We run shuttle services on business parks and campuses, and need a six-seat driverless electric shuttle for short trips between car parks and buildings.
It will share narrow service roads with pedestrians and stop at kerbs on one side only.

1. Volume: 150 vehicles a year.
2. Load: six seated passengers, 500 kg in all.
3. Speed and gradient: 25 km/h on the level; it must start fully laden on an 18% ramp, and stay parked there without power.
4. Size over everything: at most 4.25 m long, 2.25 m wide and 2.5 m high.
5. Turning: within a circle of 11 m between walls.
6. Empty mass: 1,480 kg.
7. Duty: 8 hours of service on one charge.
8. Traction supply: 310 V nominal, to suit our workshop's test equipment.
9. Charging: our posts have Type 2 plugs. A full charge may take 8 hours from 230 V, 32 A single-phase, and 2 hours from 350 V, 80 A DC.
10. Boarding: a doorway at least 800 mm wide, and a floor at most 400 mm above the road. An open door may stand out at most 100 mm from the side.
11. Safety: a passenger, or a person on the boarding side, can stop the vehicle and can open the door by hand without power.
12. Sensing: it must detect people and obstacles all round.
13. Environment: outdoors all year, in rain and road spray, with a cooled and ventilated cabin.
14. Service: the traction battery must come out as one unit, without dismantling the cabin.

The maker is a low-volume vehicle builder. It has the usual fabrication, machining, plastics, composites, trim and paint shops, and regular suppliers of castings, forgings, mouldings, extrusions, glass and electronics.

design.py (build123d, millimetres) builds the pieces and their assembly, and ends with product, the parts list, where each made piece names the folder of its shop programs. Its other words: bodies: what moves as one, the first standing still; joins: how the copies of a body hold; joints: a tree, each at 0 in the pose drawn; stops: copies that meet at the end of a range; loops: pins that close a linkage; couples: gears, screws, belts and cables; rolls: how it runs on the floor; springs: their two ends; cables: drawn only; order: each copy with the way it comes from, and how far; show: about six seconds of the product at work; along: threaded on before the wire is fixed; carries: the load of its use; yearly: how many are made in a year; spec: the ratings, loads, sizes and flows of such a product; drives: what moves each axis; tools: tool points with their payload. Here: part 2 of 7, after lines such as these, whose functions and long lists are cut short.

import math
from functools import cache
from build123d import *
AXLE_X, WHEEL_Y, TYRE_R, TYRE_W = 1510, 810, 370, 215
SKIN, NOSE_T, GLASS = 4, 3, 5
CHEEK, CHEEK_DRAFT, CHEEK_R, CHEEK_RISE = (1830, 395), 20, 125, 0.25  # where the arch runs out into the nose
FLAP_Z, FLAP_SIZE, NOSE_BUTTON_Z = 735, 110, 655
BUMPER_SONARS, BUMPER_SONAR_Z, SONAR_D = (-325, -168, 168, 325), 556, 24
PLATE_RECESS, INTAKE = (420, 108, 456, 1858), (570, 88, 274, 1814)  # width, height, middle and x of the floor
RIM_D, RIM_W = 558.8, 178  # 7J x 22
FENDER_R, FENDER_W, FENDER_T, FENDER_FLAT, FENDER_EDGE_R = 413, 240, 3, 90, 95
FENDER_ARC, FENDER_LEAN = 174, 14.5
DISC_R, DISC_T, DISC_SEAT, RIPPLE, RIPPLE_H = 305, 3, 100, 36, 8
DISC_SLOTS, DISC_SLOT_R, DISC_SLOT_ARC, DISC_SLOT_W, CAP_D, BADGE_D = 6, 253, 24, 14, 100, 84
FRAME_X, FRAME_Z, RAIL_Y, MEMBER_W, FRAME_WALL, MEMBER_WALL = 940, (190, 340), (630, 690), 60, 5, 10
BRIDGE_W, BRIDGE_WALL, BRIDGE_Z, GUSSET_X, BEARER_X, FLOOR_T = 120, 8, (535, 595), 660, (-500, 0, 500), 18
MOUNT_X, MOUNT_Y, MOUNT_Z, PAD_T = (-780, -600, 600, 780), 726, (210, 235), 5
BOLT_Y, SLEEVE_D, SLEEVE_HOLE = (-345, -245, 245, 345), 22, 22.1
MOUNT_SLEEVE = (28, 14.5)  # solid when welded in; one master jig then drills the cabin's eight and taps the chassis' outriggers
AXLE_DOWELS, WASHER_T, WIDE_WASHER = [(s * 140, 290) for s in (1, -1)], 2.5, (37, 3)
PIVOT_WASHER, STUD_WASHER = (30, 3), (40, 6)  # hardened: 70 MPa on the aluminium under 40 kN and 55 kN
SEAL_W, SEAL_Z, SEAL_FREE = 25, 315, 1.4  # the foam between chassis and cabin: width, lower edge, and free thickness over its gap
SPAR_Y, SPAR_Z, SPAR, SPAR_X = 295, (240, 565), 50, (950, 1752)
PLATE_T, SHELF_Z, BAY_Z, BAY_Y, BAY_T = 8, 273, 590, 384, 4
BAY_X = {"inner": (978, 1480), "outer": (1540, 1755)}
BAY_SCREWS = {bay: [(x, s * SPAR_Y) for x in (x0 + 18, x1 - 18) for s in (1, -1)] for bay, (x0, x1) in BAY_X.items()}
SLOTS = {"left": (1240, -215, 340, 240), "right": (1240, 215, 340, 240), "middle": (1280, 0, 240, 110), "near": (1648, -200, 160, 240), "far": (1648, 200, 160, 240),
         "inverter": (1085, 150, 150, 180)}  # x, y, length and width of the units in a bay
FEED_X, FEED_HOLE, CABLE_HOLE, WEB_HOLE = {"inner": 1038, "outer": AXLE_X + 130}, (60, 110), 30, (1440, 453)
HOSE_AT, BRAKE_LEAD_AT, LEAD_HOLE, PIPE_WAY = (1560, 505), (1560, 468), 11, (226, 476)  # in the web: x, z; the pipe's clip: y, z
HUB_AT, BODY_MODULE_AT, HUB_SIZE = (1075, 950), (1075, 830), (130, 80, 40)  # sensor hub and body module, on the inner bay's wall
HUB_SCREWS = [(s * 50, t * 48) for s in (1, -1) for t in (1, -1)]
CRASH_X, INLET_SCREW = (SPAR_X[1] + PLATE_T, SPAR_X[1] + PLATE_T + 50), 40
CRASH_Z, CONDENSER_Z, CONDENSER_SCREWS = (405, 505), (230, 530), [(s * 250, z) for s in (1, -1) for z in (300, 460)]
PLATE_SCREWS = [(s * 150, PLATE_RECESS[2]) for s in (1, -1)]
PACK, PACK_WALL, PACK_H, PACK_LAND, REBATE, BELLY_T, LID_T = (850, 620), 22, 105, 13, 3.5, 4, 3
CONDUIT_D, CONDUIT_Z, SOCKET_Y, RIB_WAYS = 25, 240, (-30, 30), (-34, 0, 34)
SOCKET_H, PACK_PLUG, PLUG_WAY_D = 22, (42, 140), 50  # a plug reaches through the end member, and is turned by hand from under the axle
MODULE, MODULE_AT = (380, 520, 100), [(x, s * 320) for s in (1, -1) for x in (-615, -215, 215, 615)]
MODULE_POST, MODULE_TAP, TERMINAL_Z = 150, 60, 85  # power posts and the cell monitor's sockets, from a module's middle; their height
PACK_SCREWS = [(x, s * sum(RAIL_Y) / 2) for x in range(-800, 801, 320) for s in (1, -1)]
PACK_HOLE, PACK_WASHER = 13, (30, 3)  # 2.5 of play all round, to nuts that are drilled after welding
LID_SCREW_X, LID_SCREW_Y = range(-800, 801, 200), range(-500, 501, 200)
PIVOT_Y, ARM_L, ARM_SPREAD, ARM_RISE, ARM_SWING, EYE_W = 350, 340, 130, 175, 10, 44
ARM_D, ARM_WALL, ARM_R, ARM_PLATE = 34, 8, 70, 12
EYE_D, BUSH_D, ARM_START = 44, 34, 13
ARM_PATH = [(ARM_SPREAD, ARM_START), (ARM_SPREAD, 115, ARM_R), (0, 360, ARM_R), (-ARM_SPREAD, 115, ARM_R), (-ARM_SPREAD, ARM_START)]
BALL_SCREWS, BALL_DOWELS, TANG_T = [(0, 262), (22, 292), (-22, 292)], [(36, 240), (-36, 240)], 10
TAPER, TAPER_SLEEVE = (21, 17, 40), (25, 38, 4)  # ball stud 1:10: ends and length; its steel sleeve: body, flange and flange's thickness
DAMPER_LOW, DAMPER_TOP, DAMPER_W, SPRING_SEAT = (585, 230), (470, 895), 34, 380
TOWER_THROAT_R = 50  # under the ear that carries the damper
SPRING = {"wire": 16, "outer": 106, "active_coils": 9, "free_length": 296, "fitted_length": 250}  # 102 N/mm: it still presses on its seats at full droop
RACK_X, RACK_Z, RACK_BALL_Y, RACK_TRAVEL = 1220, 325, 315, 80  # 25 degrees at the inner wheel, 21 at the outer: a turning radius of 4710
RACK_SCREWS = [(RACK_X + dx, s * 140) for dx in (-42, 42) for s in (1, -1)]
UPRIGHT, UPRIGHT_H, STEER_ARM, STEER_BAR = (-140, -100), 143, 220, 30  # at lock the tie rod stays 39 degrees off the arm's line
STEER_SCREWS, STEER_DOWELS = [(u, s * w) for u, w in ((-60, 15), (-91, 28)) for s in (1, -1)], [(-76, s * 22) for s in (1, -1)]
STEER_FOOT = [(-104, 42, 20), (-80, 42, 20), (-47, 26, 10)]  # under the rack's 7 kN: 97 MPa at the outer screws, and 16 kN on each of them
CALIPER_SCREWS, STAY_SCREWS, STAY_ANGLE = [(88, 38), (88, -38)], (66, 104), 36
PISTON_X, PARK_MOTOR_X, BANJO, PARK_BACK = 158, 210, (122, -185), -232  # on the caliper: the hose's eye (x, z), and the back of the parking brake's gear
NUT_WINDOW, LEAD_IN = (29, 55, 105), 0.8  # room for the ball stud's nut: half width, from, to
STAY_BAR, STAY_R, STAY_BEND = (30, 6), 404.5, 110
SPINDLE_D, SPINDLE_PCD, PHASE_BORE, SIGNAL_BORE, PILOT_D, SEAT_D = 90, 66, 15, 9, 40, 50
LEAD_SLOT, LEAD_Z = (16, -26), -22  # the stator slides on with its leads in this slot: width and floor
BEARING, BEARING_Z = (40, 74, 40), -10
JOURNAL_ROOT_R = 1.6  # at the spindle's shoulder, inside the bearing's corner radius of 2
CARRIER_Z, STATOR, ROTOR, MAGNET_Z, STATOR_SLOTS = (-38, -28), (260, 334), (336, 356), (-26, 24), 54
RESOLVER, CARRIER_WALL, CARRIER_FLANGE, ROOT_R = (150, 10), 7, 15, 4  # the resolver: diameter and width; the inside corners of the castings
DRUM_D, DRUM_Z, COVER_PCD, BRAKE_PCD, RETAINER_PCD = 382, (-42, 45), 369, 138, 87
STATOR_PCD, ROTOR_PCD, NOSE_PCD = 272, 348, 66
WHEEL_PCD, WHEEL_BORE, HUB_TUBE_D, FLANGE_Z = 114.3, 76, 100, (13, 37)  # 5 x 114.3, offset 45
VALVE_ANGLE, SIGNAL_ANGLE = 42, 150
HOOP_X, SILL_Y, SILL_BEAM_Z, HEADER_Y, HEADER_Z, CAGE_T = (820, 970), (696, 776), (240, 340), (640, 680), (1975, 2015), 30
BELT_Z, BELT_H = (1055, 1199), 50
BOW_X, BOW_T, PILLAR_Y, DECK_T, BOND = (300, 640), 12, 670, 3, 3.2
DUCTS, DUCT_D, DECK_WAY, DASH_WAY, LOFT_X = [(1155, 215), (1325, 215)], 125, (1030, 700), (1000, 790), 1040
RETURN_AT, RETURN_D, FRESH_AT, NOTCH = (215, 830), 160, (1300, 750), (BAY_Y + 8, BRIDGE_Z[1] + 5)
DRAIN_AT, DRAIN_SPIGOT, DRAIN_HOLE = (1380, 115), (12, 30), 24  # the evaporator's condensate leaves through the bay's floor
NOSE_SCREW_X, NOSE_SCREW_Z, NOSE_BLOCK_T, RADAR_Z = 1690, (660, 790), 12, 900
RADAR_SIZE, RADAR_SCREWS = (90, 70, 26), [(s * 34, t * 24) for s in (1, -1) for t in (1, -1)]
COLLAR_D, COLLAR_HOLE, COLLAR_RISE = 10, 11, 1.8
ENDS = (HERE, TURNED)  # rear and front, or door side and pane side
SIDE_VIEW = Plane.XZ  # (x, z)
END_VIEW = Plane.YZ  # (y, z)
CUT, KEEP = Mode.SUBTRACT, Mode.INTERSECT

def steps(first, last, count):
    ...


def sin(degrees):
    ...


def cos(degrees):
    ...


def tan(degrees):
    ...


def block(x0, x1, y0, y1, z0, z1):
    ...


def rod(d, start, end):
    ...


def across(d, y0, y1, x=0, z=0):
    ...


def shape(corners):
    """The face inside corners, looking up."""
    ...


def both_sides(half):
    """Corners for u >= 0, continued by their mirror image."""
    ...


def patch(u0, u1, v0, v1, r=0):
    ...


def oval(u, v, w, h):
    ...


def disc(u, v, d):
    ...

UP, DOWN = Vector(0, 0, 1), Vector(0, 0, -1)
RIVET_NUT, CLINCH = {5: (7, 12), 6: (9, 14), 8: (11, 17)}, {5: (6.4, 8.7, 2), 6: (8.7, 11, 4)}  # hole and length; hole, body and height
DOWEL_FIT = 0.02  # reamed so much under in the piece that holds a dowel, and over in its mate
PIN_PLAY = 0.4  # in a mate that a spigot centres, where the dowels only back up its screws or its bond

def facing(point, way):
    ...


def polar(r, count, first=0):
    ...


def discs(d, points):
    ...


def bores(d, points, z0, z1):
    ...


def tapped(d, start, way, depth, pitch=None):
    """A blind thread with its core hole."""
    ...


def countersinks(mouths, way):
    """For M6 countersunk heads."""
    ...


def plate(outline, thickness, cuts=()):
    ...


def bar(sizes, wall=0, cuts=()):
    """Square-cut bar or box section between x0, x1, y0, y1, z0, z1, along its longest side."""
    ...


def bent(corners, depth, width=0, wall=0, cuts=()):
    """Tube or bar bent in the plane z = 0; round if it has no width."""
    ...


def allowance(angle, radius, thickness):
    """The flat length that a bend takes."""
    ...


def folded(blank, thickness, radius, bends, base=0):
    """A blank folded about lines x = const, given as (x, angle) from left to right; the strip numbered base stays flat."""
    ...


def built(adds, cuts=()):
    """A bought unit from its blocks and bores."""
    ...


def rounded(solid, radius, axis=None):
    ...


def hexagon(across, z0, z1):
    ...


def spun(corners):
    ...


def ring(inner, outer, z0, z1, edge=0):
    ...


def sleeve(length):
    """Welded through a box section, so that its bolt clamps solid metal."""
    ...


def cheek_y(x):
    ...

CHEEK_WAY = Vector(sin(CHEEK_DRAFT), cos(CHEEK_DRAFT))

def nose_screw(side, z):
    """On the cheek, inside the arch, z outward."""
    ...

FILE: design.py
# ---------------------------------------------------------------- wheel: z is the axle, outward, from the tyre's middle
def turned(corners):
    """A body of revolution about z from its section (radius, z)."""
    with BuildPart() as part:
        revolve(SIDE_VIEW * shape(corners), Axis.Z)
    return part.part


def make_tyre():
    side, seat, groove = TYRE_W / 2, RIM_D / 2, TYRE_R - 7
    tread = [p for z in (-54, -18, 18, 54) for p in ((TYRE_R, z - 4), (groove, z - 3), (groove, z + 3), (TYRE_R, z + 4))]
    wall = lambda s: [(seat, s * (RIM_W / 2 - 14)), (seat, s * RIM_W / 2), (seat + 19, s * RIM_W / 2), (seat + 21, s * (side - 11)), (seat + 50, s * (side + 3), 70), (TYRE_R, s * (side - 8), 22)]
    lining = lambda s: [(TYRE_R - 14, s * (side - 16), 14), (seat + 50, s * (side - 5), 40), (seat + 20, s * (RIM_W / 2 - 10))]
    with BuildPart() as part:
        revolve(SIDE_VIEW * shape([*wall(-1), *tread, *wall(1)[::-1], *lining(1)[::-1], *lining(-1)]), Axis.Z)
        with PolarLocations(TYRE_R, 48), Locations((0, 0, 87), (0, 0, -87)):
            Box(14, 6, 46, mode=CUT)
    return part.part


def fender_body(depth, half=FENDER_W / 2 + 8):
    """About the axle y, crown up; its outer end runs on straight as a lip."""
    r, edge, flat = FENDER_R - depth, FENDER_EDGE_R - depth, FENDER_FLAT / 2
    end = math.degrees(math.asin(min((half - flat) / edge, 0.95)))
    shoulder = (flat + edge * tan(end / 2), r, edge)
    foot = (flat + edge * sin(end) + 30 * cos(end), r - edge * (1 - cos(end)) - 30 * sin(end))
    section = END_VIEW * shape(both_sides([(foot[0] + 20, 0), foot, shoulder]))
    lip = FENDER_ARC / 2 - 8
    with BuildPart() as part:
        revolve(section.rotate(Axis.Y, -FENDER_ARC / 2 - 2), Axis.Y, FENDER_ARC / 2 + 2 + lip)
        extrude(section.rotate(Axis.Y, lip), amount=90, dir=(cos(lip), 0, -sin(lip)))
    return part.part


# Each stay is screwed to the fender's inner shoulder, where their two curves lie parallel
SHOULDER, STAY_CENTRE = Vector(FENDER_R - FENDER_EDGE_R, -FENDER_FLAT / 2), Vector(STAY_R - STAY_BEND, UPRIGHT[0] - STAY_BAR[1] / 2 + STAY_BEND)
SHOULDER_WAY = (SHOULDER - STAY_CENTRE).normalized()
FENDER_GAP = (SHOULDER - STAY_CENTRE).length + FENDER_EDGE_R - FENDER_T - STAY_BEND - STAY_BAR[1] / 2


def fender_fixings(side):
    """On the fender's outside, z outward."""
    p, way = SHOULDER + SHOULDER_WAY * FENDER_EDGE_R, SHOULDER_WAY
    return [Rot(0, FENDER_LEAN + t * STAY_ANGLE, 0) * facing((0, side * p.Y, p.X), (0, side * way.Y, way.X)) for t in (side, -side)]


def fender(side):
    with BuildPart() as part:
        add(fender_body(0))
        add(fender_body(FENDER_T), mode=CUT)
        add(block(-500, 500, -FENDER_W / 2, FENDER_W / 2, FENDER_R * cos(FENDER_ARC / 2), 500), mode=KEEP)
        add(rod(2 * FENDER_R - 110, (0, -200, 0), (0, 200, 0)), mode=CUT)
        with Locations(*fender_fixings(side)):
            Cylinder(COLLAR_HOLE / 2, 20, mode=CUT)
    return part.part


def make_fender():
    return fender(1)


def make_fender_b():
    return fender(-1)


def disc_section(grow=0):
    """The room behind the wheel disc: seat, five ripples, slot channel and rim."""
    first = CAP_D / 2 + 10
    ripples = [(first + k * RIPPLE / 2, DISC_SEAT - k * 0.9 + (0 if k % 2 == 0 else RIPPLE_H), 16) for k in range(10)]
    rim = [(241, 84, 12), (266, 84, 12), (288, 106, 14), (DISC_R - 3, 106, 12), (DISC_R + 36, 84, 20), (460, 84), (464, 60)]
    face = shape(both_sides(ripples + rim))
    return Face(face.outer_wire().offset_2d(grow)) if grow else face


def disc_body(grow=0):
    with BuildPart() as part:
        revolve(SIDE_VIEW * (disc_section(grow) & patch(0, 450, 70, 200)).face(), Axis.Z)
    return part.part


DISC_PIN = polar(20, 1, 60)[0]  # keeps the valve's hole over the valve


def disc_outline():
    with BuildSketch() as sketch:
        Circle(DISC_R)
        Circle(12.25, mode=CUT)
        add([disc(*polar(DISC_SLOT_R, 1, VALVE_ANGLE)[0], 13), disc(*DISC_PIN, 9)], mode=CUT)
        for k in range(DISC_SLOTS):
            SlotArc(Edge.make_circle(DISC_SLOT_R, start_angle=k * 360 / DISC_SLOTS, end_angle=k * 360 / DISC_SLOTS + DISC_SLOT_ARC), DISC_SLOT_W, mode=CUT)
    return sketch.sketch


def make_wheel_disc():
    with BuildPart() as part:
        add(disc_body(DISC_T))
        add(disc_body(), mode=CUT)
        extrude(disc_outline(), amount=150, mode=KEEP)
    return part.part


# ---------------------------------------------------------------- centre frame: MIG-welded aluminium box
def make_rail():
    return bar((-FRAME_X, FRAME_X, *RAIL_Y, *FRAME_Z), FRAME_WALL, bores(RIVET_NUT[8][0], [p for p in PACK_SCREWS if p[1] > 0], FRAME_Z[0], FRAME_Z[0] + FRAME_WALL))


RAIL_WAYS = (-25, 0, 25)


def make_rail_plug():
    """Keeps spray out of the rail; cables and pipe pass through its three ways."""
    w, h = RAIL_Y[1] - RAIL_Y[0] - 2 * FRAME_WALL + 1, FRAME_Z[1] - FRAME_Z[0] - 2 * FRAME_WALL + 1
    return plate(patch(-w / 2, w / 2, -h / 2, h / 2) - discs(11, [(0, z) for z in RAIL_WAYS]), 20)


AXLE_BOLTS, BRIDGE_BOLTS = ([(y, z) for y in BOLT_Y] for z in SPAR_Z)


def member(width, heights, wall, bolts, ways=(), dowels=()):
    """The two of an end carry an axle's moment to the rails: laden, at 36 MPa or less beside their welds."""
    holes = ((SLEEVE_HOLE, width, bolts), (PLUG_WAY_D, width, ways), (12 - DOWEL_FIT, wall, dowels))
    return bar((FRAME_X - width, FRAME_X, -RAIL_Y[0], RAIL_Y[0], *heights), wall, [rod(d, (FRAME_X - depth, y, z), (FRAME_X, y, z)) for d, depth, points in holes for y, z in points])


def make_end_member():
    return member(MEMBER_W, FRAME_Z, MEMBER_WALL, AXLE_BOLTS, [(y, CONDUIT_Z) for y in SOCKET_Y], AXLE_DOWELS)


def make_bridge():
    return member(BRIDGE_W, BRIDGE_Z, BRIDGE_WALL, BRIDGE_BOLTS)


def make_member_sleeve():
    return sleeve(MEMBER_W)


def make_bridge_sleeve():
    return sleeve(BRIDGE_W)


def make_bridge_post():
    return bar((FRAME_X - MEMBER_W, FRAME_X, -MEMBER_W / 2, MEMBER_W / 2, FRAME_Z[1], BRIDGE_Z[0]), FRAME_WALL)


def make_floor_bearer():
    return bar((-25, 25, -RAIL_Y[0], RAIL_Y[0], FRAME_Z[1] - 30, FRAME_Z[1]), 3)


def make_gusset():
    foot, top = FRAME_Z[1], BRIDGE_Z[1]
    return plate(shape([(GUSSET_X, foot), (FRAME_X, foot), (FRAME_X, top), (FRAME_X - BRIDGE_W - 10, top, 10), (GUSSET_X, foot + 20, 10)]) - disc(FRAME_X - 90, foot + 85, 80), PLATE_T)


def make_outrigger():
    return bar((-40, 40, RAIL_Y[1], RAIL_Y[1] + 60, *MOUNT_Z), cuts=bores(12, [(0, MOUNT_Y)], *MOUNT_Z))


def make_body_mount():
    return built([ring(MOUNT_SLEEVE[0] + 1, 46, -0.5, PAD_T + 0.5)])


def floor_outline():
    step, end = GUSSET_X - 5, FRAME_X - MEMBER_W
    return shape(both_sides([(RAIL_Y[1], 0.5), (RAIL_Y[1], step), (RAIL_Y[0] - 2, step, 10), (RAIL_Y[0] - 2, end - 1)]))


def make_floor():
    return plate(floor_outline(), FLOOR_T)


def make_floor_bead():
    """Beds the floor's end, and shuts the slit between it and the frame."""
    edge = lambda inset: patch(GUSSET_X - 30, FRAME_X - MEMBER_W - inset, inset - RAIL_Y[0], RAIL_Y[0] - inset)
    return plate(edge(-0.5) - edge(9), 9)


def make_sill_seal():
    gap = SILL_Y[0] - RAIL_Y[1]
    return bar((-FRAME_X - 3, FRAME_X + 3, -gap * SEAL_FREE / 2, gap * SEAL_FREE / 2, SEAL_Z, FRAME_Z[1]))


def make_bulkhead_seal():
    """On the axle flange, round the bulkhead's notch and out to the sills."""
    (y, z), top = NOTCH, FRAME_Z[1]
    half = [(y + SEAL_W, z + SEAL_W), (y + SEAL_W, top), (SILL_Y[0], top), (SILL_Y[0], SEAL_Z), (y, SEAL_Z), (y, z)]
    return plate(shape(both_sides(half)), (HOOP_X[1] - SPAR_X[0]) * SEAL_FREE)


# ---------------------------------------------------------------- battery: let down whole from below
PACK_TOP, LID_EDGE = FRAME_Z[0] + PACK_H, PACK_LAND / 2
LID_SCREWS = [*((x, s * (PACK[1] - LID_EDGE)) for x in LID_SCREW_X for s in (1, -1)), *((s * (PACK[0] - LID_EDGE), y) for y in LID_SCREW_Y for s in (1, -1))]
# The lid is screwed down on the wall's land; its gasket lies in the rebate, inboard of every hole.
PACK_PROFILE = [(0, 0), (0, PACK_H), (-PACK_LAND, PACK_H), (-PACK_LAND, PACK_H - REBATE), (-PACK_WALL, PACK_H - REBATE), (-PACK_WALL, 0)]
PACK_HOLLOW = [(-3, 3), (-3, PACK_H - 14), (1 - PACK_LAND, PACK_H - 14), (-2 - PACK_LAND, PACK_H - 7), (3 - PACK_WALL, PACK_H - 7), (3 - PACK_WALL, 3)]


def make_belly_plate():
    return plate(patch(-PACK[0] - 10, PACK[0] + 10, 5 - RAIL_Y[1], RAIL_Y[1] - 5, 20) - discs(PACK_HOLE, PACK_SCREWS), BELLY_T)


def pack_wall(half, screws=(), ways=()):
    """Along x, with its outer face on y = 0."""
    with BuildPart() as part:
        extrude(END_VIEW * (shape(PACK_PROFILE) - shape(PACK_HOLLOW)), amount=half, both=True)
        add([*(c for x in screws for c in tapped(5, (x, -LID_EDGE, PACK_H), DOWN, 10.5)), *(across(CONDUIT_D, -PACK_WALL, 0, -y, CONDUIT_Z - FRAME_Z[0]) for y in ways)], mode=CUT)
    return part.part


def make_pack_side():
    return pack_wall(PACK[0], LID_SCREW_X)


def make_pack_end():
    return pack_wall(PACK[1] - PACK_WALL, LID_SCREW_Y, SOCKET_Y)


def make_pack_rib():
    return pack_wall(PACK[1] - PACK_WALL, ways=RIB_WAYS)


def make_pack_lid():
    return plate(patch(-PACK[0], PACK[0], -PACK[1], PACK[1], 6) - discs(5.5, LID_SCREWS), LID_T)


GASKET_T = 5  # squeezed 30%


def make_pack_gasket():
    edge = lambda inset: patch(inset - PACK[0], PACK[0] - inset, inset - PACK[1], PACK[1] - inset)
    return plate(edge(PACK_LAND + 0.5) - edge(PACK_WALL - 0.5), GASKET_T)


def pack_fitting(height):
    return built([rod(32, (0, 0, 0), (0, 0, height)), rod(24, (0, 0, 0), (0, 0, -PACK_WALL - 9))])


def make_socket_nut():
    return built([hexagon(30, 0, 7)], bores(24, [(0, 0)], 0, 7))


def make_conduit():
    return built([ring(CONDUIT_D - 4, CONDUIT_D + 0.4, -MEMBER_W / 2, MEMBER_W / 2)])


def make_plug_sleeve():
    return built([ring(PACK_PLUG[0] + 3, PLUG_WAY_D + 0.4, -MEMBER_W / 2, MEMBER_W / 2)])


def make_pack_plug():
    d, length = PACK_PLUG
    grip = [Rot(0, 0, a) * block(d / 2 - 1.5, d, -2, 2, length - 34, length) for a in range(0, 360, 45)]
    return built([rod(d, (0, 0, 4), (0, 0, length))], [rod(32, (0, 0, 0), (0, 0, SOCKET_H)), *grip])


def make_battery_module():
    (l, w, h), cells = MODULE, 12
    seams = [block(-l / 2, l / 2, y - 1, y + 1, h - 2, h) for y in steps(-w / 2, w / 2, cells + 1)[1:-1]]
    terminals = [across(d, -w / 2, -w / 2 - 10, s * x, TERMINAL_Z) for d, x in ((20, MODULE_POST), (12, MODULE_TAP)) for s in (1, -1)]
    return built([block(-l / 2, l / 2, -w / 2, w / 2, 0, h), *terminals], seams)


def make_battery_disconnect():
    return built([rounded(block(-140, 140, -45, 45, 0, 80), 6, Axis.Z)])


# ---------------------------------------------------------------- axle frame, the same at both ends
RING_X = [AXLE_X + s * ARM_SPREAD + dx for s in (-1, 1) for dx in (-EYE_W / 2 - PLATE_T, EYE_W / 2)]
TOWER_X = (AXLE_X - DAMPER_W / 2 - PLATE_T, AXLE_X + DAMPER_W / 2)
PIVOT_Z = (TYRE_R + ARM_RISE, TYRE_R - ARM_RISE)


def lugs(slot, side=1):
    x, y, length, width = SLOTS[slot]
    return [(x + s * (length / 2 - 15), side * y + t * (width / 2 + 8)) for s in (1, -1) for t in (1, -1)]


def make_axle_flange():
    """Its rim and wings are the seat of the bulkhead's seal."""
    (y, z), top = NOTCH, FRAME_Z[1]
    half = [(BAY_Y, FRAME_Z[0], 15), (BAY_Y, SEAL_Z, 20), (RAIL_Y[1], SEAL_Z), (RAIL_Y[1], top), (y + SEAL_W, top, 5), (y + SEAL_W, z + SEAL_W, 10)]
    ways = oval(0, CONDUIT_Z, SOCKET_Y[1] - SOCKET_Y[0] + PLUG_WAY_D + 6, PLUG_WAY_D + 6)
    return plate(shape(both_sides(half)) - discs(13, AXLE_BOLTS + BRIDGE_BOLTS) - discs(12 + DOWEL_FIT, AXLE_DOWELS) - ways, SPAR_X[0] - FRAME_X)


def spar(cuts=()):
    return bar((*SPAR_X, -SPAR / 2, SPAR / 2, -SPAR / 2, SPAR / 2), 4, cuts)


def make_lower_spar():
    return spar()


def make_upper_spar():
    return spar(bores(RIVET_NUT[6][0], [(x, 0) for holes in BAY_SCREWS.values() for x, y in holes if y > 0], SPAR / 2 - 4, SPAR / 2))


def make_axle_strap():
    """The diagonal that takes the wheel's load back to the flange."""
    (x0, x1), low, high = (SPAR_X[0], RING_X[0]), SPAR_Z[0] - 22, SPAR_Z[1] + 20
    return plate(shape([(x0, low), (x0 + 25, low, 20), (x1, high - 60), (x1, high), (x1 - 25, high, 20), (x0, low + 60)]), PLATE_T)


def make_axle_web():
    return plate(patch(RING_X[1] + PLATE_T, RING_X[2], SPAR_Z[0] - 10, SPAR_Z[1] + 5) - disc(AXLE_X + 15, 380, 100) - disc(*WEB_HOLE, CABLE_HOLE) - disc(*HOSE_AT, 10.5) - disc(*BRAKE_LEAD_AT, LEAD_HOLE), PLATE_T)


UNION_STEM, UNION_BODY = 22, 24


def hose_union(branch):
    """Through the web from inside; the hose screws on its stem, and the pipe ends in its body."""
    arm = [rod(12, (0, 0, 7 - UNION_BODY), (-branch, 0, 7 - UNION_BODY))] if branch else []
    return built([hexagon(17, -7, 0), rod(14, (0, 0, -UNION_BODY), (0, 0, -7)), rod(10, (0, 0, 0), (0, 0, UNION_STEM)), *arm])


def make_hose_union():
    return hose_union(0)


def make_brake_tee():
    return hose_union(16)


def make_union_nut():
    return built([hexagon(16, 0, 5)], bores(10, [(0, 0)], 0, 5))


PIPE_CLIP_SCREW = CONDENSER_SCREWS[1]


def make_pipe_clip():
    eye, hole = Vector(*PIPE_WAY), Vector(*PIPE_CLIP_SCREW)
    tab = Pos((eye + hole) / 2) * Rot(0, 0, math.degrees(math.atan2((eye - hole).Y, (eye - hole).X))) * oval(0, 0, (eye - hole).length + 14, 14)
    return built([Solid.extrude(tab, DOWN * 2), *bores(10, [PIPE_WAY], -10, 0)], [*bores(4.75, [PIPE_WAY], -10, 0), *bores(6.6, [PIPE_CLIP_SCREW], -2, 0)])


def make_pivot_plate():
    ear, (high, low), half = PIVOT_Y + 26, PIVOT_Z, SPAR / 2 + 0.05
    outline = shape(both_sides([(ear, low - 26, 24), (ear, low + 30, 20), (ear - 30, low + 90, 40), (ear - 30, high - 90, 40), (ear, high - 30, 20), (ear, high + 26, 24), (SPAR_Y + half, high + 26), (SPAR_Y + half, SPAR_Z[1] - half),
                                (SPAR_Y - half, SPAR_Z[1] - half), (SPAR_Y - half, BAY_Z - 4)]))
    spars = [patch(s * SPAR_Y - half, s * SPAR_Y + half, SPAR_Z[0] - half, SPAR_Z[0] + half) for s in (1, -1)]
    return plate(outline - spars - patch(-240, 240, low + 45, high - 25, 70) - discs(12.2, [(s * PIVOT_Y, z) for s in (1, -1) for z in PIVOT_Z]) - discs(6, CONDENSER_SCREWS), PLATE_T)


def make_tower_plate():
    y, z = DAMPER_TOP
    outline = shape(both_sides([(SPAR_Y + SPAR / 2, BAY_Z), (y - 68, z - 29, TOWER_THROAT_R), (y + 26, z - 23, 18), (y + 26, z + 30, 24)]))
    return plate(outline - shape(both_sides([(250, BAY_Z + 60, 40), (285, z - 95, 40)])) - discs(12.2, [(y, z), (-y, z)]), PLATE_T)


def make_rack_shelf():
    edge = SPAR_Y + SPAR / 2
    outline = patch(1000, RING_X[0] - 10, -edge, edge, 8) - oval(1000, 0, 260, 84)
    return plate(outline - discs(11, RACK_SCREWS) - discs(6, lugs("inverter") + lugs("inverter", -1)), PLATE_T)


def make_crash_plate():
    windows = [patch(-225, 225, 235, CRASH_Z[0] - 12, 20), patch(-225, 225, CRASH_Z[1] + 12, BAY_Z - 26, 20)]
    return plate(patch(-330, 330, SPAR_Z[0] - 35, BAY_Z, 10) - windows, PLATE_T)


def make_crash_beam():
    return bar((*CRASH_X, -320, 320, *CRASH_Z), 4, [rod(RIVET_NUT[6][0], (CRASH_X[1] - 4, y, z), (CRASH_X[1], y, z)) for y, z in PLATE_SCREWS])


INLET_SCREWS = [(s * INLET_SCREW, FLAP_Z) for s in (1, -1)]


def make_inlet_plate():
    """Carries the charging inlet, and holds the radar level."""
    foot, top, radar = CRASH_Z[1], RADAR_Z + RADAR_SIZE[1] / 2, [(y, RADAR_Z + z) for y, z in RADAR_SCREWS]
    holes = [oval(0, BUMPER_SONAR_Z + 45, 50, 130), disc(0, FLAP_Z, 57), disc(0, RADAR_Z, 24), *discs(5, INLET_SCREWS), *discs(5.5, radar)]
    return plate(shape(both_sides([(60, foot), (60, FLAP_Z + 45, 40), (RADAR_SIZE[0] / 2, top, 6)])) - holes, PLATE_T)


ABSORBER_X = (CRASH_X[1] - 0.5, PLATE_RECESS[3] - SKIN + 0.5)


def collar(wall):
    """Takes a screw's clamping force past a wall that is plastic or must slide."""
    return built([ring(6.4, COLLAR_D, -wall, 0.2), ring(6.4, 18, 0.2, COLLAR_RISE)])


def make_bumper_spacer():
    return built([ring(6.4, 16, 0, PLATE_RECESS[3] - SKIN - CRASH_X[1])])


def make_absorber():
    return plate(patch(-190, 190, CRASH_Z[0] + 12, CRASH_Z[1] - 10) - discs(17, PLATE_SCREWS), ABSORBER_X[1] - ABSORBER_X[0])


def bay_lugs(bay):
    return [p for slot in SLOTS if slot != "inverter" and BAY_X[bay][0] < SLOTS[slot][0] < BAY_X[bay][1] for p in lugs(slot)]


def bay_blank(bay):
    """The tray laid flat about its floor's middle: x across the vehicle, y forward."""
    (x0, x1), zone = BAY_X[bay], allowance(90, BAY_T, BAY_T)
    fold = BAY_Y - 2 * BAY_T + zone / 2
    reach = fold + zone / 2 + BELT_Z[0] - DECK_T - 4 - BAY_Z - 2 * BAY_T
    vents = [(s * (reach - 110 - 45 * row), -x) for s in (1, -1) for row in range(3) for x in steps(x1 - 60, x1 - 60 - 40 * (6 if bay == "inner" else 2), 7 if bay == "inner" else 3)]
    up_wall = lambda z: fold + zone / 2 + z - BAY_Z - 2 * BAY_T
    hub = [(-up_wall(z + v), -x - u) for x, z in (HUB_AT, BODY_MODULE_AT) for u, v in HUB_SCREWS if bay == "inner"]
    blank = patch(-reach, reach, -x1, -x0, 6) - discs(CLINCH[6][0], [(y, -x) for x, y in bay_lugs(bay)] + hub) - discs(6.6, [(y, -x) for x, y in BAY_SCREWS[bay]]) - discs(11, vents) - oval(0, -FEED_X[bay], *FEED_HOLE[::-1])
    if bay == "inner":  # the fresh air's way in at the front, and the spent air's way out at the rear
        blank -= [disc(up_wall(FRESH_AT[1]), -FRESH_AT[0], DUCT_D), disc(DRAIN_AT[1], -DRAIN_AT[0], DRAIN_HOLE)]
    return blank, BAY_T, BAY_T, [(-fold, 90), (fold, 90)], 1


def make_inner_bay():
    return folded(*bay_blank("inner"))


def make_outer_bay():
    return folded(*bay_blank("outer"))


def make_nose_block():
    """Welded to the outer bay; the nose's cheek is screwed to its slanted end."""
    x, face = NOSE_SCREW_X, lambda x: cheek_y(x) - NOSE_T / cos(CHEEK_DRAFT) - 0.03
    outline = shape([(x - 30, BAY_Y), (x + 15, BAY_Y), (x + 15, face(x + 15)), (x - 15, face(x - 15))])
    return plate(outline, NOSE_BLOCK_T, tapped(6, nose_screw(1, NOSE_BLOCK_T / 2).position - CHEEK_WAY * (NOSE_T + 0.03 * cos(CHEEK_DRAFT)), -CHEEK_WAY, 15))


# ---------------------------------------------------------------- wishbone: from its pivot line, y outward, z away from the hub
ARM_FACE = ARM_D / 2 + ARM_PLATE
ARM_ENDS = [Pos(s * ARM_SPREAD, 0) * Rot(0, 90, 0) for s in (1, -1)]
SLEEVE_Z = UPRIGHT_H - ARM_RISE + TAPER_SLEEVE[2]  # from the ball: the sleeve's mouth, the nut's seat and the stud's end
NUT_Z, STUD_END = NUT_WINDOW[2] - ARM_RISE, NUT_WINDOW[2] - ARM_RISE - STUD_WASHER[1] - 23


def make_wishbone():
    """Its ends are notched to the eyes that are welded there."""
    return bent(ARM_PATH, ARM_D, wall=ARM_WALL, cuts=[rod(EYE_D, (-200, 0, 0), (200, 0, 0))])


def make_wishbone_plate():
    """Two dowels carry the braking force; the ball joint's face is left bare of coat."""
    return plate(shape(both_sides([(80, 215, 8), (58, 282, 30), (34, 311, 8)])) - discs(10, BALL_SCREWS) - discs(12 - DOWEL_FIT, BALL_DOWELS), ARM_PLATE)


def make_damper_lug():
    y, z = DAMPER_LOW[0] - PIVOT_Y, DAMPER_LOW[1] - PIVOT_Z[1] + ARM_D / 2
    return plate(shape([(y - 19, 0), (y + 19, 0), (y + 19, z + 19, 18), (y - 19, z + 19, 18)]) - disc(y, z, 12.2), PLATE_T)


def bush_eye_section():
    bore, outer, half = BUSH_D / 2 - 0.03, EYE_D / 2, EYE_W / 2 - 2
    return [(bore + 0.5, -half), (outer, -half), (outer, half), (bore + 0.5, half), (bore, half - 0.5), (bore, 0.5 - half)]


def make_bush_eye():
    return turned(bush_eye_section())


def make_pivot_bush():
    half = EYE_W / 2 - 0.2
    return built([ring(12.1, BUSH_D, 2 - half, half - 2), ring(12.1, 24, -half, half)])


def ball(d):
    return Solid.make_sphere(d / 2)  # the joints' boots are left off

def make_ball_housing():
    tang = Solid.extrude(Pos(0, -ARM_L, ARM_FACE) * shape(both_sides([(52, 226, 12), (40, 298, 30), (24, ARM_L)])), UP * TANG_T)
    holes = [hole for d, points in ((11, BALL_SCREWS), (12 + DOWEL_FIT, BALL_DOWELS)) for hole in bores(d, [(x, y - ARM_L) for x, y in points], 0, 50)]
    return built([rod(50, (0, 0, -10), (0, 0, ARM_FACE + TANG_T)), tang], [ball(30.1), *holes])


def make_ball_stud():
    large, small, length = TAPER
    shank = [(0, -8), (8.5, -8), (8.5, -18), (large / 2, SLEEVE_Z + 3), (large / 2, SLEEVE_Z), (small / 2, SLEEVE_Z - length), (8, SLEEVE_Z - length), (8, STUD_END), (0, STUD_END)]
    return built([ball(30), spun(shank)])


def make_taper_sleeve():
    (large, small, length), (body, flange, rim), z = TAPER, TAPER_SLEEVE, SLEEVE_Z
    return built([spun([(large / 2, z), (flange / 2, z), (flange / 2, z - rim), (body / 2, z - rim), (body / 2, z - length + 1), (body / 2 - 0.5, z - length), (small / 2, z - length)])])


# ---------------------------------------------------------------- coil-over: z from the lower eye
def damper_length(swing):
    arm = Vector(0, DAMPER_LOW[0] - PIVOT_Y, DAMPER_LOW[1] - PIVOT_Z[1]).rotate(Axis.X, swing)
    return (Vector(0, DAMPER_TOP[0] - PIVOT_Y, DAMPER_TOP[1] - PIVOT_Z[1]) - arm).length


DAMPER_L, PISTON = damper_length(0), (370, 390)
DAMPER_STROKE = [damper_length(s * ARM_SWING) - DAMPER_L for s in (1, -1)]


def damper_eye(z):
    half = DAMPER_W / 2 - 0.2
    return rod(38, (-half, 0, z), (half, 0, z)), rod(12.1, (-half, 0, z), (half, 0, z))


def make_damper_tube():
    eye, bore = damper_eye(0)
    tube = spun([(0, 12), (12, 12), (12, 26), (26, 38), (26, 540), (8.05, 540),
                 (8.05, PISTON[1] + DAMPER_STROKE[1]), (19.05, PISTON[1] + DAMPER_STROKE[1]), (19.05, PISTON[0] + DAMPER_STROKE[0]), (0, PISTON[0] + DAMPER_STROKE[0])])
    return built([tube, eye], [bore])


def make_spring_seat():
    return built([ring(52, 104, -8, 0), ring(52, 72, -8, 10)])


def make_damper_rod():
    (eye, bore), top = damper_eye(DAMPER_L), SPRING_SEAT + SPRING["fitted_length"]
    stem = spun([(0, PISTON[0]), (19, PISTON[0]), (19, PISTON[1]), (8, PISTON[1]), (8, top - 8), (36, top - 8), (36, top), (52, top), (52, top + 8), (12, top + 8), (12, DAMPER_L - 12), (0, DAMPER_L - 12)])
    return built([stem, eye], [bore])


def make_spring():
    return built([ring(SPRING["outer"] - 2 * SPRING["wire"], SPRING["outer"], 0, SPRING["fitted_length"])])


# ---------------------------------------------------------------- steering
STEER_Z = UPRIGHT[0] - STEER_BAR / 2
TIE_IN, TIE_OUT = Vector(RACK_X, RACK_BALL_Y, RACK_Z), Vector(AXLE_X - STEER_ARM, WHEEL_Y + STEER_Z, RACK_Z)
RACK_END = RACK_BALL_Y - 27


def make_rack_housing():
    foot = SHELF_Z - RACK_Z
    boots = [across(48 if k % 2 else 58, s * (170 + 7 * k), s * (177 + 7 * k)) for k in range(5) for s in (1, -1)]
    feet = [b for s in (1, -1) for b in (block(-54, 54, s * 122, s * 158, foot, foot + 16), block(-24, 24, s * 122, s * 158, foot, 0))]
    motor = [rod(96, (20, 40, -40), (20, 40, 50)), across(84, -110, 0, 72, 10), across(50, 0, 80, 66, 10), block(50, 100, -100, -30, 45, 70)]
    return built([across(60, -170, 170), *boots, *feet, *motor], [across(28.1, -250, 250), across(40.2, -10 - RACK_TRAVEL, 10 + RACK_TRAVEL), *bores(11, [(x - RACK_X, y) for x, y in RACK_SCREWS], foot, foot + 16)])


def make_rack_bar():
    return built([across(28, -RACK_END, RACK_END), across(40, -10, 10)], [across(14, s * RACK_END, s * (RACK_END - 22)) for s in (1, -1)])


def make_tie_rod_socket():
    back = RACK_END - RACK_BALL_Y
    return built([rod(38, (0, 0, back), (0, 0, 5.5)), rod(14, (0, 0, back), (0, 0, back - 18))], [ball(26.1)])


def make_tie_rod():
    length = (TIE_OUT - TIE_IN).length
    return built([ball(26), rod(11, (0, 0, 0), (40, 0, 0)), rod(16, (40, 0, 0), (length - 15, 0, 0)), rod(24, (length - 85, 0, 0), (length - 15, 0, 0)), rod(38, (length, 0, -18), (length, 0, 7))], [Pos(length, 0) * ball(24.1)])


def make_tie_rod_stud():
    seat = TYRE_R - STEER_BAR / 2 - RACK_Z
    return built([ball(24), rod(14, (0, 0, 0), (0, 0, seat)), hexagon(20, seat - 9, seat), rod(14, (0, 0, seat), (0, 0, seat + 26))])


def steering_arm_outline():
    half = [(-STEER_ARM - 20, STEER_BAR / 2, 6), (20 - STEER_ARM, STEER_BAR / 2, 60), *STEER_FOOT]
    return shape([*half, *((u, -w, r) for u, w, r in reversed(half))])


def make_steering_arm():
    back, face = UPRIGHT[0] - STEER_BAR, UPRIGHT[0]
    with BuildPart() as part:
        extrude(Plane.XY.offset(back) * steering_arm_outline(), amount=STEER_BAR, dir=UP)
        add([*bores(11, STEER_SCREWS, back, face), *bores(8 + DOWEL_FIT, STEER_DOWELS, face - 12, face), across(14, -STEER_BAR, STEER_BAR, -STEER_ARM, STEER_Z)], mode=CUT)
    return part.part


# ---------------------------------------------------------------- upright, brake and hub motor: z is the axle, x points to the vehicle's end
CABLE_WAY, *SPINDLE_SCREWS = polar(SPINDLE_PCD / 2, 6, 180)
SIGNAL_WAY = polar(SPINDLE_PCD / 2, 1, SIGNAL_ANGLE)[0]
WHEEL_BOLTS, DRUM_SCREWS = polar(WHEEL_PCD / 2, 5), polar(WHEEL_PCD / 2, 5, 36)
COVER_SCREWS, BRAKE_SCREWS, RETAINER_SCREWS = polar(COVER_PCD / 2, 8), polar(BRAKE_PCD / 2, 6), polar(RETAINER_PCD / 2, 4)
STATOR_SCREWS, NOSE_SCREWS = polar(STATOR_PCD / 2, 4, 45), polar(NOSE_PCD / 2, 3)
# Screws, backed by dowels, carry the torque: 450 N m from the motor, 1900 N m from the brake.
SPINDLE_DOWELS, ROTOR_DOWELS, COVER_DOWELS, BRAKE_DOWELS = polar(SPINDLE_PCD / 2, 2, 90), polar(ROTOR_PCD / 2, 2), polar(COVER_PCD / 2, 4, 22.5), polar(BRAKE_PCD / 2, 3, 30)
COVER_Z, BRAKE_Z, KINGPIN = DRUM_Z[0] - 8, DRUM_Z[0] - 22, PIVOT_Y + ARM_L - WHEEL_Y
BEARING_END, NUT_H = BEARING_Z + BEARING[2], 26


def lead_ways(z0, z1):
    return [*bores(PHASE_BORE, [CABLE_WAY], z0, z1), *bores(SIGNAL_BORE, [SIGNAL_WAY], z0, z1)]


def nut_windows():
    half, near, far = NUT_WINDOW
    return [patch(-half, half, s * near, s * far, 9) for s in (1, -1)]


def upright_outline():
    side = [(106, 50, 12), (78, 100, 12), (26, UPRIGHT_H, 6)]
    return shape(both_sides([*((u, -w, r) for u, w, r in side[::-1]), *side]))


def make_upright():
    stays = [(s * r * sin(STAY_ANGLE), t * r * cos(STAY_ANGLE)) for r in STAY_SCREWS for s in (1, -1) for t in (1, -1)]
    with BuildPart() as part:
        extrude(Plane.XY.offset(UPRIGHT[0]) * (upright_outline() - nut_windows()), amount=UPRIGHT[1] - UPRIGHT[0], dir=UP)
        for d, points in ((PILOT_D, [(0, 0)]), (13, SPINDLE_SCREWS), (8 + PIN_PLAY, SPINDLE_DOWELS), (12, CALIPER_SCREWS), (10, STEER_SCREWS), (8, stays)):
            add(bores(d, points, *UPRIGHT), mode=CUT)
        chamfer([e for e in part.edges().filter_by(GeomType.CIRCLE).group_by(Axis.Z)[-1] if e.radius == PILOT_D / 2], LEAD_IN)
        add([*lead_ways(*UPRIGHT), *(across(TAPER_SLEEVE[0] - DOWEL_FIT, s * UPRIGHT_H, s * NUT_WINDOW[2], z=KINGPIN) for s in (1, -1))], mode=CUT)
        add(bores(8 - DOWEL_FIT, STEER_DOWELS, UPRIGHT[0], UPRIGHT[0] + 15), mode=CUT)
    return part.part


def spindle_section():
    pilot, body, seat, journal, back = PILOT_D / 2 - 0.02, SPINDLE_D / 2, SEAT_D / 2 - 0.02, BEARING[0] / 2 - 0.01, UPRIGHT[1] - 12
    end = BEARING_END + NUT_H + 3
    return [(0, back), (pilot - 1, back), (pilot, back + 1), (pilot, UPRIGHT[1]), (body - 2, UPRIGHT[1]), (body, UPRIGHT[1] + 4), (body, CARRIER_Z[0]), (seat, CARRIER_Z[0]), (seat, BEARING_Z - 0.5), (seat - 0.5, BEARING_Z),
            (journal, BEARING_Z, JOURNAL_ROOT_R), (journal, BEARING_END - 2), (journal - 1, BEARING_END - 1), (12, BEARING_END - 1), (12, end - 1), (11, end), (0, end)]  # ends in M24 x 1.5


def make_spindle():
    with BuildPart() as part:
        revolve(SIDE_VIEW * shape(spindle_section()), Axis.Z)
        add(lead_ways(UPRIGHT[1], CARRIER_Z[0]), mode=CUT)
        add([c for p in SPINDLE_SCREWS for c in (*tapped(12, (*p, UPRIGHT[1]), UP, 24), *tapped(8, (*p, CARRIER_Z[0]), DOWN, 18))], mode=CUT)
        add([*bores(8 - DOWEL_FIT, SPINDLE_DOWELS, UPRIGHT[1], UPRIGHT[1] + 14), *bores(8 - DOWEL_FIT, SPINDLE_DOWELS, CARRIER_Z[0], CARRIER_Z[0] - 14)], mode=CUT)
    return part.part


CARRIER_POCKET = (RESOLVER[0] / 2 + CARRIER_WALL, STATOR[0] / 2 - CARRIER_WALL)  # between the resolver's ring and the stator's


def carrier_section(pocket=True):
    seat, (back, web), top, (inner, outer) = STATOR[0] / 2 - 0.03, CARRIER_Z, MAGNET_Z[1] + 2, CARRIER_POCKET
    bore, mouth, flange = RESOLVER[0] / 2, RESOLVER[1] + 2, STATOR[0] / 2 + CARRIER_FLANGE
    between = [(outer, web, ROOT_R), (inner, web, ROOT_R), (inner, mouth)] if pocket else [(outer, mouth)]
    return [(SEAT_D / 2, back + 0.4), (SEAT_D / 2 + 0.4, back), (flange, back), (flange, back + 8), (seat, back + 8), (seat, top - 1), (seat - 1, top), (outer, top), *between,
            (bore + 0.5, mouth), (bore, mouth - 0.5), (bore, 0), (bore - 2, 0), (bore - 2, web), (SEAT_D / 2, web)]


def make_stator_carrier():
    with BuildPart() as part:
        revolve(SIDE_VIEW * shape(carrier_section()), Axis.Z)
        add([*bores(9, SPINDLE_SCREWS, *CARRIER_Z), *lead_ways(*CARRIER_Z), block(-STATOR[0] / 2, -70, -LEAD_SLOT[0] / 2, LEAD_SLOT[0] / 2, LEAD_SLOT[1], MAGNET_Z[1] + 2)], mode=CUT)
        add([*bores(8 + DOWEL_FIT, SPINDLE_DOWELS, *CARRIER_Z), *bores(6.6, STATOR_SCREWS, *CARRIER_Z), *countersinks([(*p, CARRIER_Z[0]) for p in STATOR_SCREWS], UP)], mode=CUT)
    return part.part


def feed_through(bore):
    """Potted in the spindle; its flying lead runs unbroken to a plug at the inverter."""
    return built([rod(bore - 0.1, (0, 0, CARRIER_Z[0] - 15), (0, 0, LEAD_Z + 3))])


def make_stator():
    slots = [Rot(0, 0, a) * block(STATOR[1] / 2 - 3, STATOR[1], -1.5, 1.5, *MAGNET_Z) for a in (k * 360 / STATOR_SLOTS for k in range(STATOR_SLOTS))]
    return built([ring(STATOR[0] + 20, STATOR[1], *MAGNET_Z), ring(STATOR[0], STATOR[1] - 14, MAGNET_Z[0] - 4, MAGNET_Z[1] + 8, 1)], [*slots, *bores(6, STATOR_SCREWS, MAGNET_Z[0] - 4, MAGNET_Z[0] + 8)])


def make_rotor():
    half = (5 + PIN_PLAY) / 2
    notches = [end * block(ROTOR_PCD / 2 - half, ROTOR[1] / 2, -half, half, MAGNET_Z[1] - 9, MAGNET_Z[1]) for end in ENDS]
    return built([ring(*ROTOR, *MAGNET_Z, 1)], notches)


def make_resolver_stator():
    return built([ring(113, RESOLVER[0] - 0.06, 0, RESOLVER[1], 0.8)])


def make_resolver_rotor():
    return built([ring(HUB_TUBE_D + 0.06, 112, 0, RESOLVER[1])])


def make_bearing_inner():
    r, z = BEARING[0] / 2, BEARING_Z
    return built([spun([(r, z, 2), (27, z), (27, z + 12), (30, z + 12), (30, z + 28), (27, z + 28), (27, BEARING_END), (r, BEARING_END, 1)])])


def make_bearing_outer():
    r, z = BEARING[1] / 2, BEARING_Z
    return built([spun([(r, z, 1), (27.03, z), (27.03, z + 11.97), (30.03, z + 11.97), (30.03, z + 28.03), (27.03, z + 28.03), (27.03, BEARING_END), (r, BEARING_END, 1)])])


def make_spindle_nut():
    return built([hexagon(36, BEARING_END + 4, BEARING_END + NUT_H), ring(25, 50, BEARING_END, BEARING_END + 4)], bores(24, [(0, 0)], BEARING_END, BEARING_END + NUT_H))


HUB_END, HUB_BORE = 62, 56


def hub_section():
    seat, tube, pilot = BEARING[1] / 2 - 0.03, HUB_TUBE_D / 2, WHEEL_BORE / 2 - 0.03
    return [(seat + 0.5, BEARING_Z), (tube - 0.5, BEARING_Z), (tube, BEARING_Z + 0.5), (tube, FLANGE_Z[0]), (70, FLANGE_Z[0]), (70, FLANGE_Z[1]), (pilot, FLANGE_Z[1]), (pilot, HUB_END - 1), (pilot - 1, HUB_END),
            (HUB_BORE / 2 + 0.5, HUB_END), (HUB_BORE / 2, HUB_END - 0.5), (HUB_BORE / 2, BEARING_END), (seat, BEARING_END), (seat, BEARING_Z + 0.5)]


def make_hub():
    with BuildPart() as part:
        revolve(SIDE_VIEW * shape(hub_section()), Axis.Z)
        # every hole is blind, and the drum is bedded on flange sealant
        for d, points, z, way, depth, pitch in ((12, WHEEL_BOLTS, FLANGE_Z[1], DOWN, 15, 1.5), (6, DRUM_SCREWS, FLANGE_Z[1], DOWN, 14, None), (5, RETAINER_SCREWS, BEARING_Z, UP, 11, None), (5, NOSE_SCREWS, HUB_END, DOWN, 8, None)):
            add([c for p in points for c in tapped(d, (*p, z), way, depth, pitch)], mode=CUT)
    return part.part


def make_bearing_retainer():
    return plate(disc(0, 0, HUB_TUBE_D - 2) - disc(0, 0, BEARING[1] - 8) - discs(5.5, RETAINER_SCREWS), 3)


DRUM_EDGE, DRUM_STEP, ENTRY = 5, 9, 2  # its outer chamfer, the shoulder that stops the rotor, and the depth of the 30 degree lead-ins


def drum_section():
    outer, seat, (mouth, face) = DRUM_D / 2, ROTOR[1] / 2 + 0.03, DRUM_Z
    return [(seat + ENTRY * tan(30), mouth), (outer, mouth), (outer, face - DRUM_EDGE), (outer - DRUM_EDGE, face), (WHEEL_BORE / 2, face), (WHEEL_BORE / 2, FLANGE_Z[1] + 1), (WHEEL_BORE / 2 + 1, FLANGE_Z[1]),
            (seat - DRUM_STEP, FLANGE_Z[1], ROOT_R), (seat - DRUM_STEP, MAGNET_Z[1]), (seat, MAGNET_Z[1]), (seat, mouth + ENTRY)]


def make_drum():
    with BuildPart() as part:
        revolve(SIDE_VIEW * shape(drum_section()), Axis.Z)
        add([*bores(13, WHEEL_BOLTS, FLANGE_Z[1], DRUM_Z[1]), *(c for p in COVER_SCREWS for c in tapped(6, (*p, DRUM_Z[0]), UP, 15))], mode=CUT)
        add([*bores(5 - DOWEL_FIT, ROTOR_DOWELS, MAGNET_Z[1], MAGNET_Z[1] + 11), *bores(6 - DOWEL_FIT, COVER_DOWELS, DRUM_Z[0], DRUM_Z[0] + 11)], mode=CUT)
        with Locations(*((*p, DRUM_Z[1]) for p in DRUM_SCREWS)):
            CounterSinkHole(3.3, 6.75, depth=DRUM_Z[1] - FLANGE_Z[1], counter_sink_angle=90)
    return part.part


O_RING_GROOVE = (ROTOR[1] / 2 - 2.4, DRUM_Z[0] + 3, DRUM_Z[0] + 6.8)  # radius of its floor, from, to
SPIGOT, SPIGOT_END = (ROTOR[1] - 14, ROTOR[1] - 0.12), MAGNET_Z[0] - 0.3  # inside and outside; it shuts the rotor in
COVER_BORE, COVER_BOSS, BRAKE_PILOT, SEAL_SEAT = 94, 156, (120, BRAKE_Z - 4), (110, BRAKE_Z + 8)  # diameters, with the pilot's end and the floor for a 90 x 110 x 12 lip seal


def cover_section():
    (inside, spigot), face, bore, boss = (d / 2 for d in SPIGOT), DRUM_Z[0], COVER_BORE / 2, COVER_BOSS / 2
    (pilot, end), (seat, floor) = ((d / 2, z) for d, z in (BRAKE_PILOT, SEAL_SEAT))
    return [(bore, face), (inside, face), (inside, SPIGOT_END), (spigot - ENTRY * tan(30), SPIGOT_END), (spigot, SPIGOT_END - ENTRY), (spigot, face), (DRUM_D / 2, face), (DRUM_D / 2, COVER_Z), (boss, COVER_Z, ROOT_R), (boss, BRAKE_Z),
            (pilot, BRAKE_Z), (pilot, end), (seat + ENTRY / 2 * tan(30), end), (seat, end + ENTRY / 2), (seat, floor), (bore, floor)]


def make_motor_cover():
    with BuildPart() as part:
        revolve(SIDE_VIEW * shape(cover_section()), Axis.Z)
        add([ring(2 * O_RING_GROOVE[0], DRUM_D, *O_RING_GROOVE[1:]), *bores(6.6, COVER_SCREWS, COVER_Z, DRUM_Z[0]), *(c for p in BRAKE_SCREWS for c in tapped(8, (*p, BRAKE_Z), UP, 16))], mode=CUT)
        add([*bores(6 + PIN_PLAY, COVER_DOWELS, COVER_Z, DRUM_Z[0]), *bores(10 - DOWEL_FIT, BRAKE_DOWELS, BRAKE_Z, BRAKE_Z + 18)], mode=CUT)
    return part.part


def make_o_ring():
    return built([Solid.make_torus(ROTOR[1] / 2 - 1.5, 1.5)])


def make_lip_seal():
    z = BRAKE_Z - 4
    return built([spun([(55.1, z), (55.1, z + 12), (51, z + 12), (51, z + 3), (48, z + 3), (48, z + 9), (SPINDLE_D / 2 - 0.3, z + 8), (46, z)])])


def make_brake_disc():
    z = BRAKE_Z
    return built([spun([(60.05, z, 1), (85, z), (85, z - 16), (150, z - 16), (150, z - 28), (78, z - 28), (78, z - 6), (60.05, z - 6)])], [*bores(9, BRAKE_SCREWS, z - 6, z), *bores(10 + PIN_PLAY, BRAKE_DOWELS, z - 6, z)])


def make_caliper():
    """A motor beside the piston drives a self-locking screw, which holds the pads without power; for towing it is wound back at the hexagon."""
    z, gear = UPRIGHT[0], PARK_BACK + 22
    body = [rounded(block(108, 190, -55, 55, z - 12, COVER_Z - 8), 14, Axis.Z), rounded(block(74, 130, -52, 52, z - 12, z), 10, Axis.Z), *bores(60, [(PISTON_X, 0)], z - 12, gear), rod(16, (BANJO[0] - 6, 0, BANJO[1]), (PISTON_X, 0, BANJO[1]))]
    drive = [rounded(block(PISTON_X - 32, PARK_MOTOR_X + 22, -32, 32, PARK_BACK, gear), 24, Axis.Z), *bores(40, [(PARK_MOTOR_X, 0)], gear, z - 18)]
    return built(body + drive, [rod(306, (0, 0, BRAKE_Z - 28.2), (0, 0, BRAKE_Z - 15.8)), *bores(13, CALIPER_SCREWS, z - 12, z), Pos(PISTON_X, 0) * hexagon(6, PARK_BACK, PARK_BACK + 8)])


STAY = [(STAY_SCREWS[0] - 14, UPRIGHT[0] - STAY_BAR[1] / 2), (STAY_R, UPRIGHT[0] - STAY_BAR[1] / 2, STAY_BEND), (STAY_R, 45)]


def make_fender_stay():
    fixing = rod(6, *(STAY_CENTRE + SHOULDER_WAY * (STAY_BEND + s * STAY_BAR[1]) for s in (1, -1)))
    return bent(STAY, STAY_BAR[1], STAY_BAR[0], cuts=[fixing, *(across(9, UPRIGHT[0] - STAY_BAR[1], UPRIGHT[0], r) for r in STAY_SCREWS)])


def make_fender_washer():
    return built([ring(COLLAR_D + 0.4, 20, -FENDER_T - FENDER_GAP - 0.6, 0.2 - FENDER_T)])


def make_fender_pad():
    return built([block(STAY_R + STAY_BAR[1] / 2 - 0.3, FENDER_R - FENDER_T + 0.4, -30, 42, -STAY_BAR[0] / 2, STAY_BAR[0] / 2)])


def make_rim():
    seat, half, face = RIM_D / 2, RIM_W / 2, DRUM_Z[1]
    barrel = [(seat, -half), (seat + 18, -half), (seat + 18, -half - 9), (seat + 6, -half - 9), (seat - 6, 4 - half), (seat - 6, -60), (seat - 20, -40), (seat - 20, face + 12), (110, face + 7), (80, face), (WHEEL_BORE / 2 + 0.05, face),
              (WHEEL_BORE / 2 + 0.05, face + 20), (110, face + 24), (seat - 16, face + 33), (seat - 7, half - 7), (seat + 8, half + 9), (seat + 18, half + 9), (seat + 18, half), (seat, half), (seat, 62), (seat - 14, 45), (seat - 14, -38), (seat, -58)]
    window = shape(both_sides([(14, 95, 12), (128, 214, 20), (60, 246, 200)]))
    spokes = [Solid.extrude(Pos(0, 0, face) * Rot(0, 0, a - 54) * window, UP * 40) for a in range(0, 360, 72)]
    return built([spun(barrel)], [*spokes, *bores(14, WHEEL_BOLTS, face, face + 30), *bores(26, WHEEL_BOLTS, face + 20, face + 30), *bores(14, polar(DISC_SLOT_R, 1, VALVE_ANGLE), 74, 110)])


def make_valve():
    return built([rod(14, (0, 0, 74), (0, 0, 79)), rod(7, (0, 0, 79), (0, 0, 98)), rod(9, (0, 0, 92), (0, 0, 102))])


def make_wheel_bolt():
    return built([rod(12, (0, 0, 0), (0, 0, -40)), rod(22, (0, 0, 0), (0, 0, 3)), hexagon(17, 3, 14)])


def hub_nose_section():
    plug, flange = HUB_BORE / 2 - 0.03, WHEEL_BORE / 2 - 0.5
    return [(23, HUB_END - 14), (plug - 1, HUB_END - 14), (plug, HUB_END - 12), (plug, HUB_END), (flange, HUB_END), (flange, HUB_END + 6), (27, HUB_END + 6), (27, DISC_SEAT),
            (8.5, DISC_SEAT), (8.5, DISC_SEAT - 4), (8, DISC_SEAT - 4), (8, HUB_END + 12), (23, HUB_END + 12)]  # M16 through
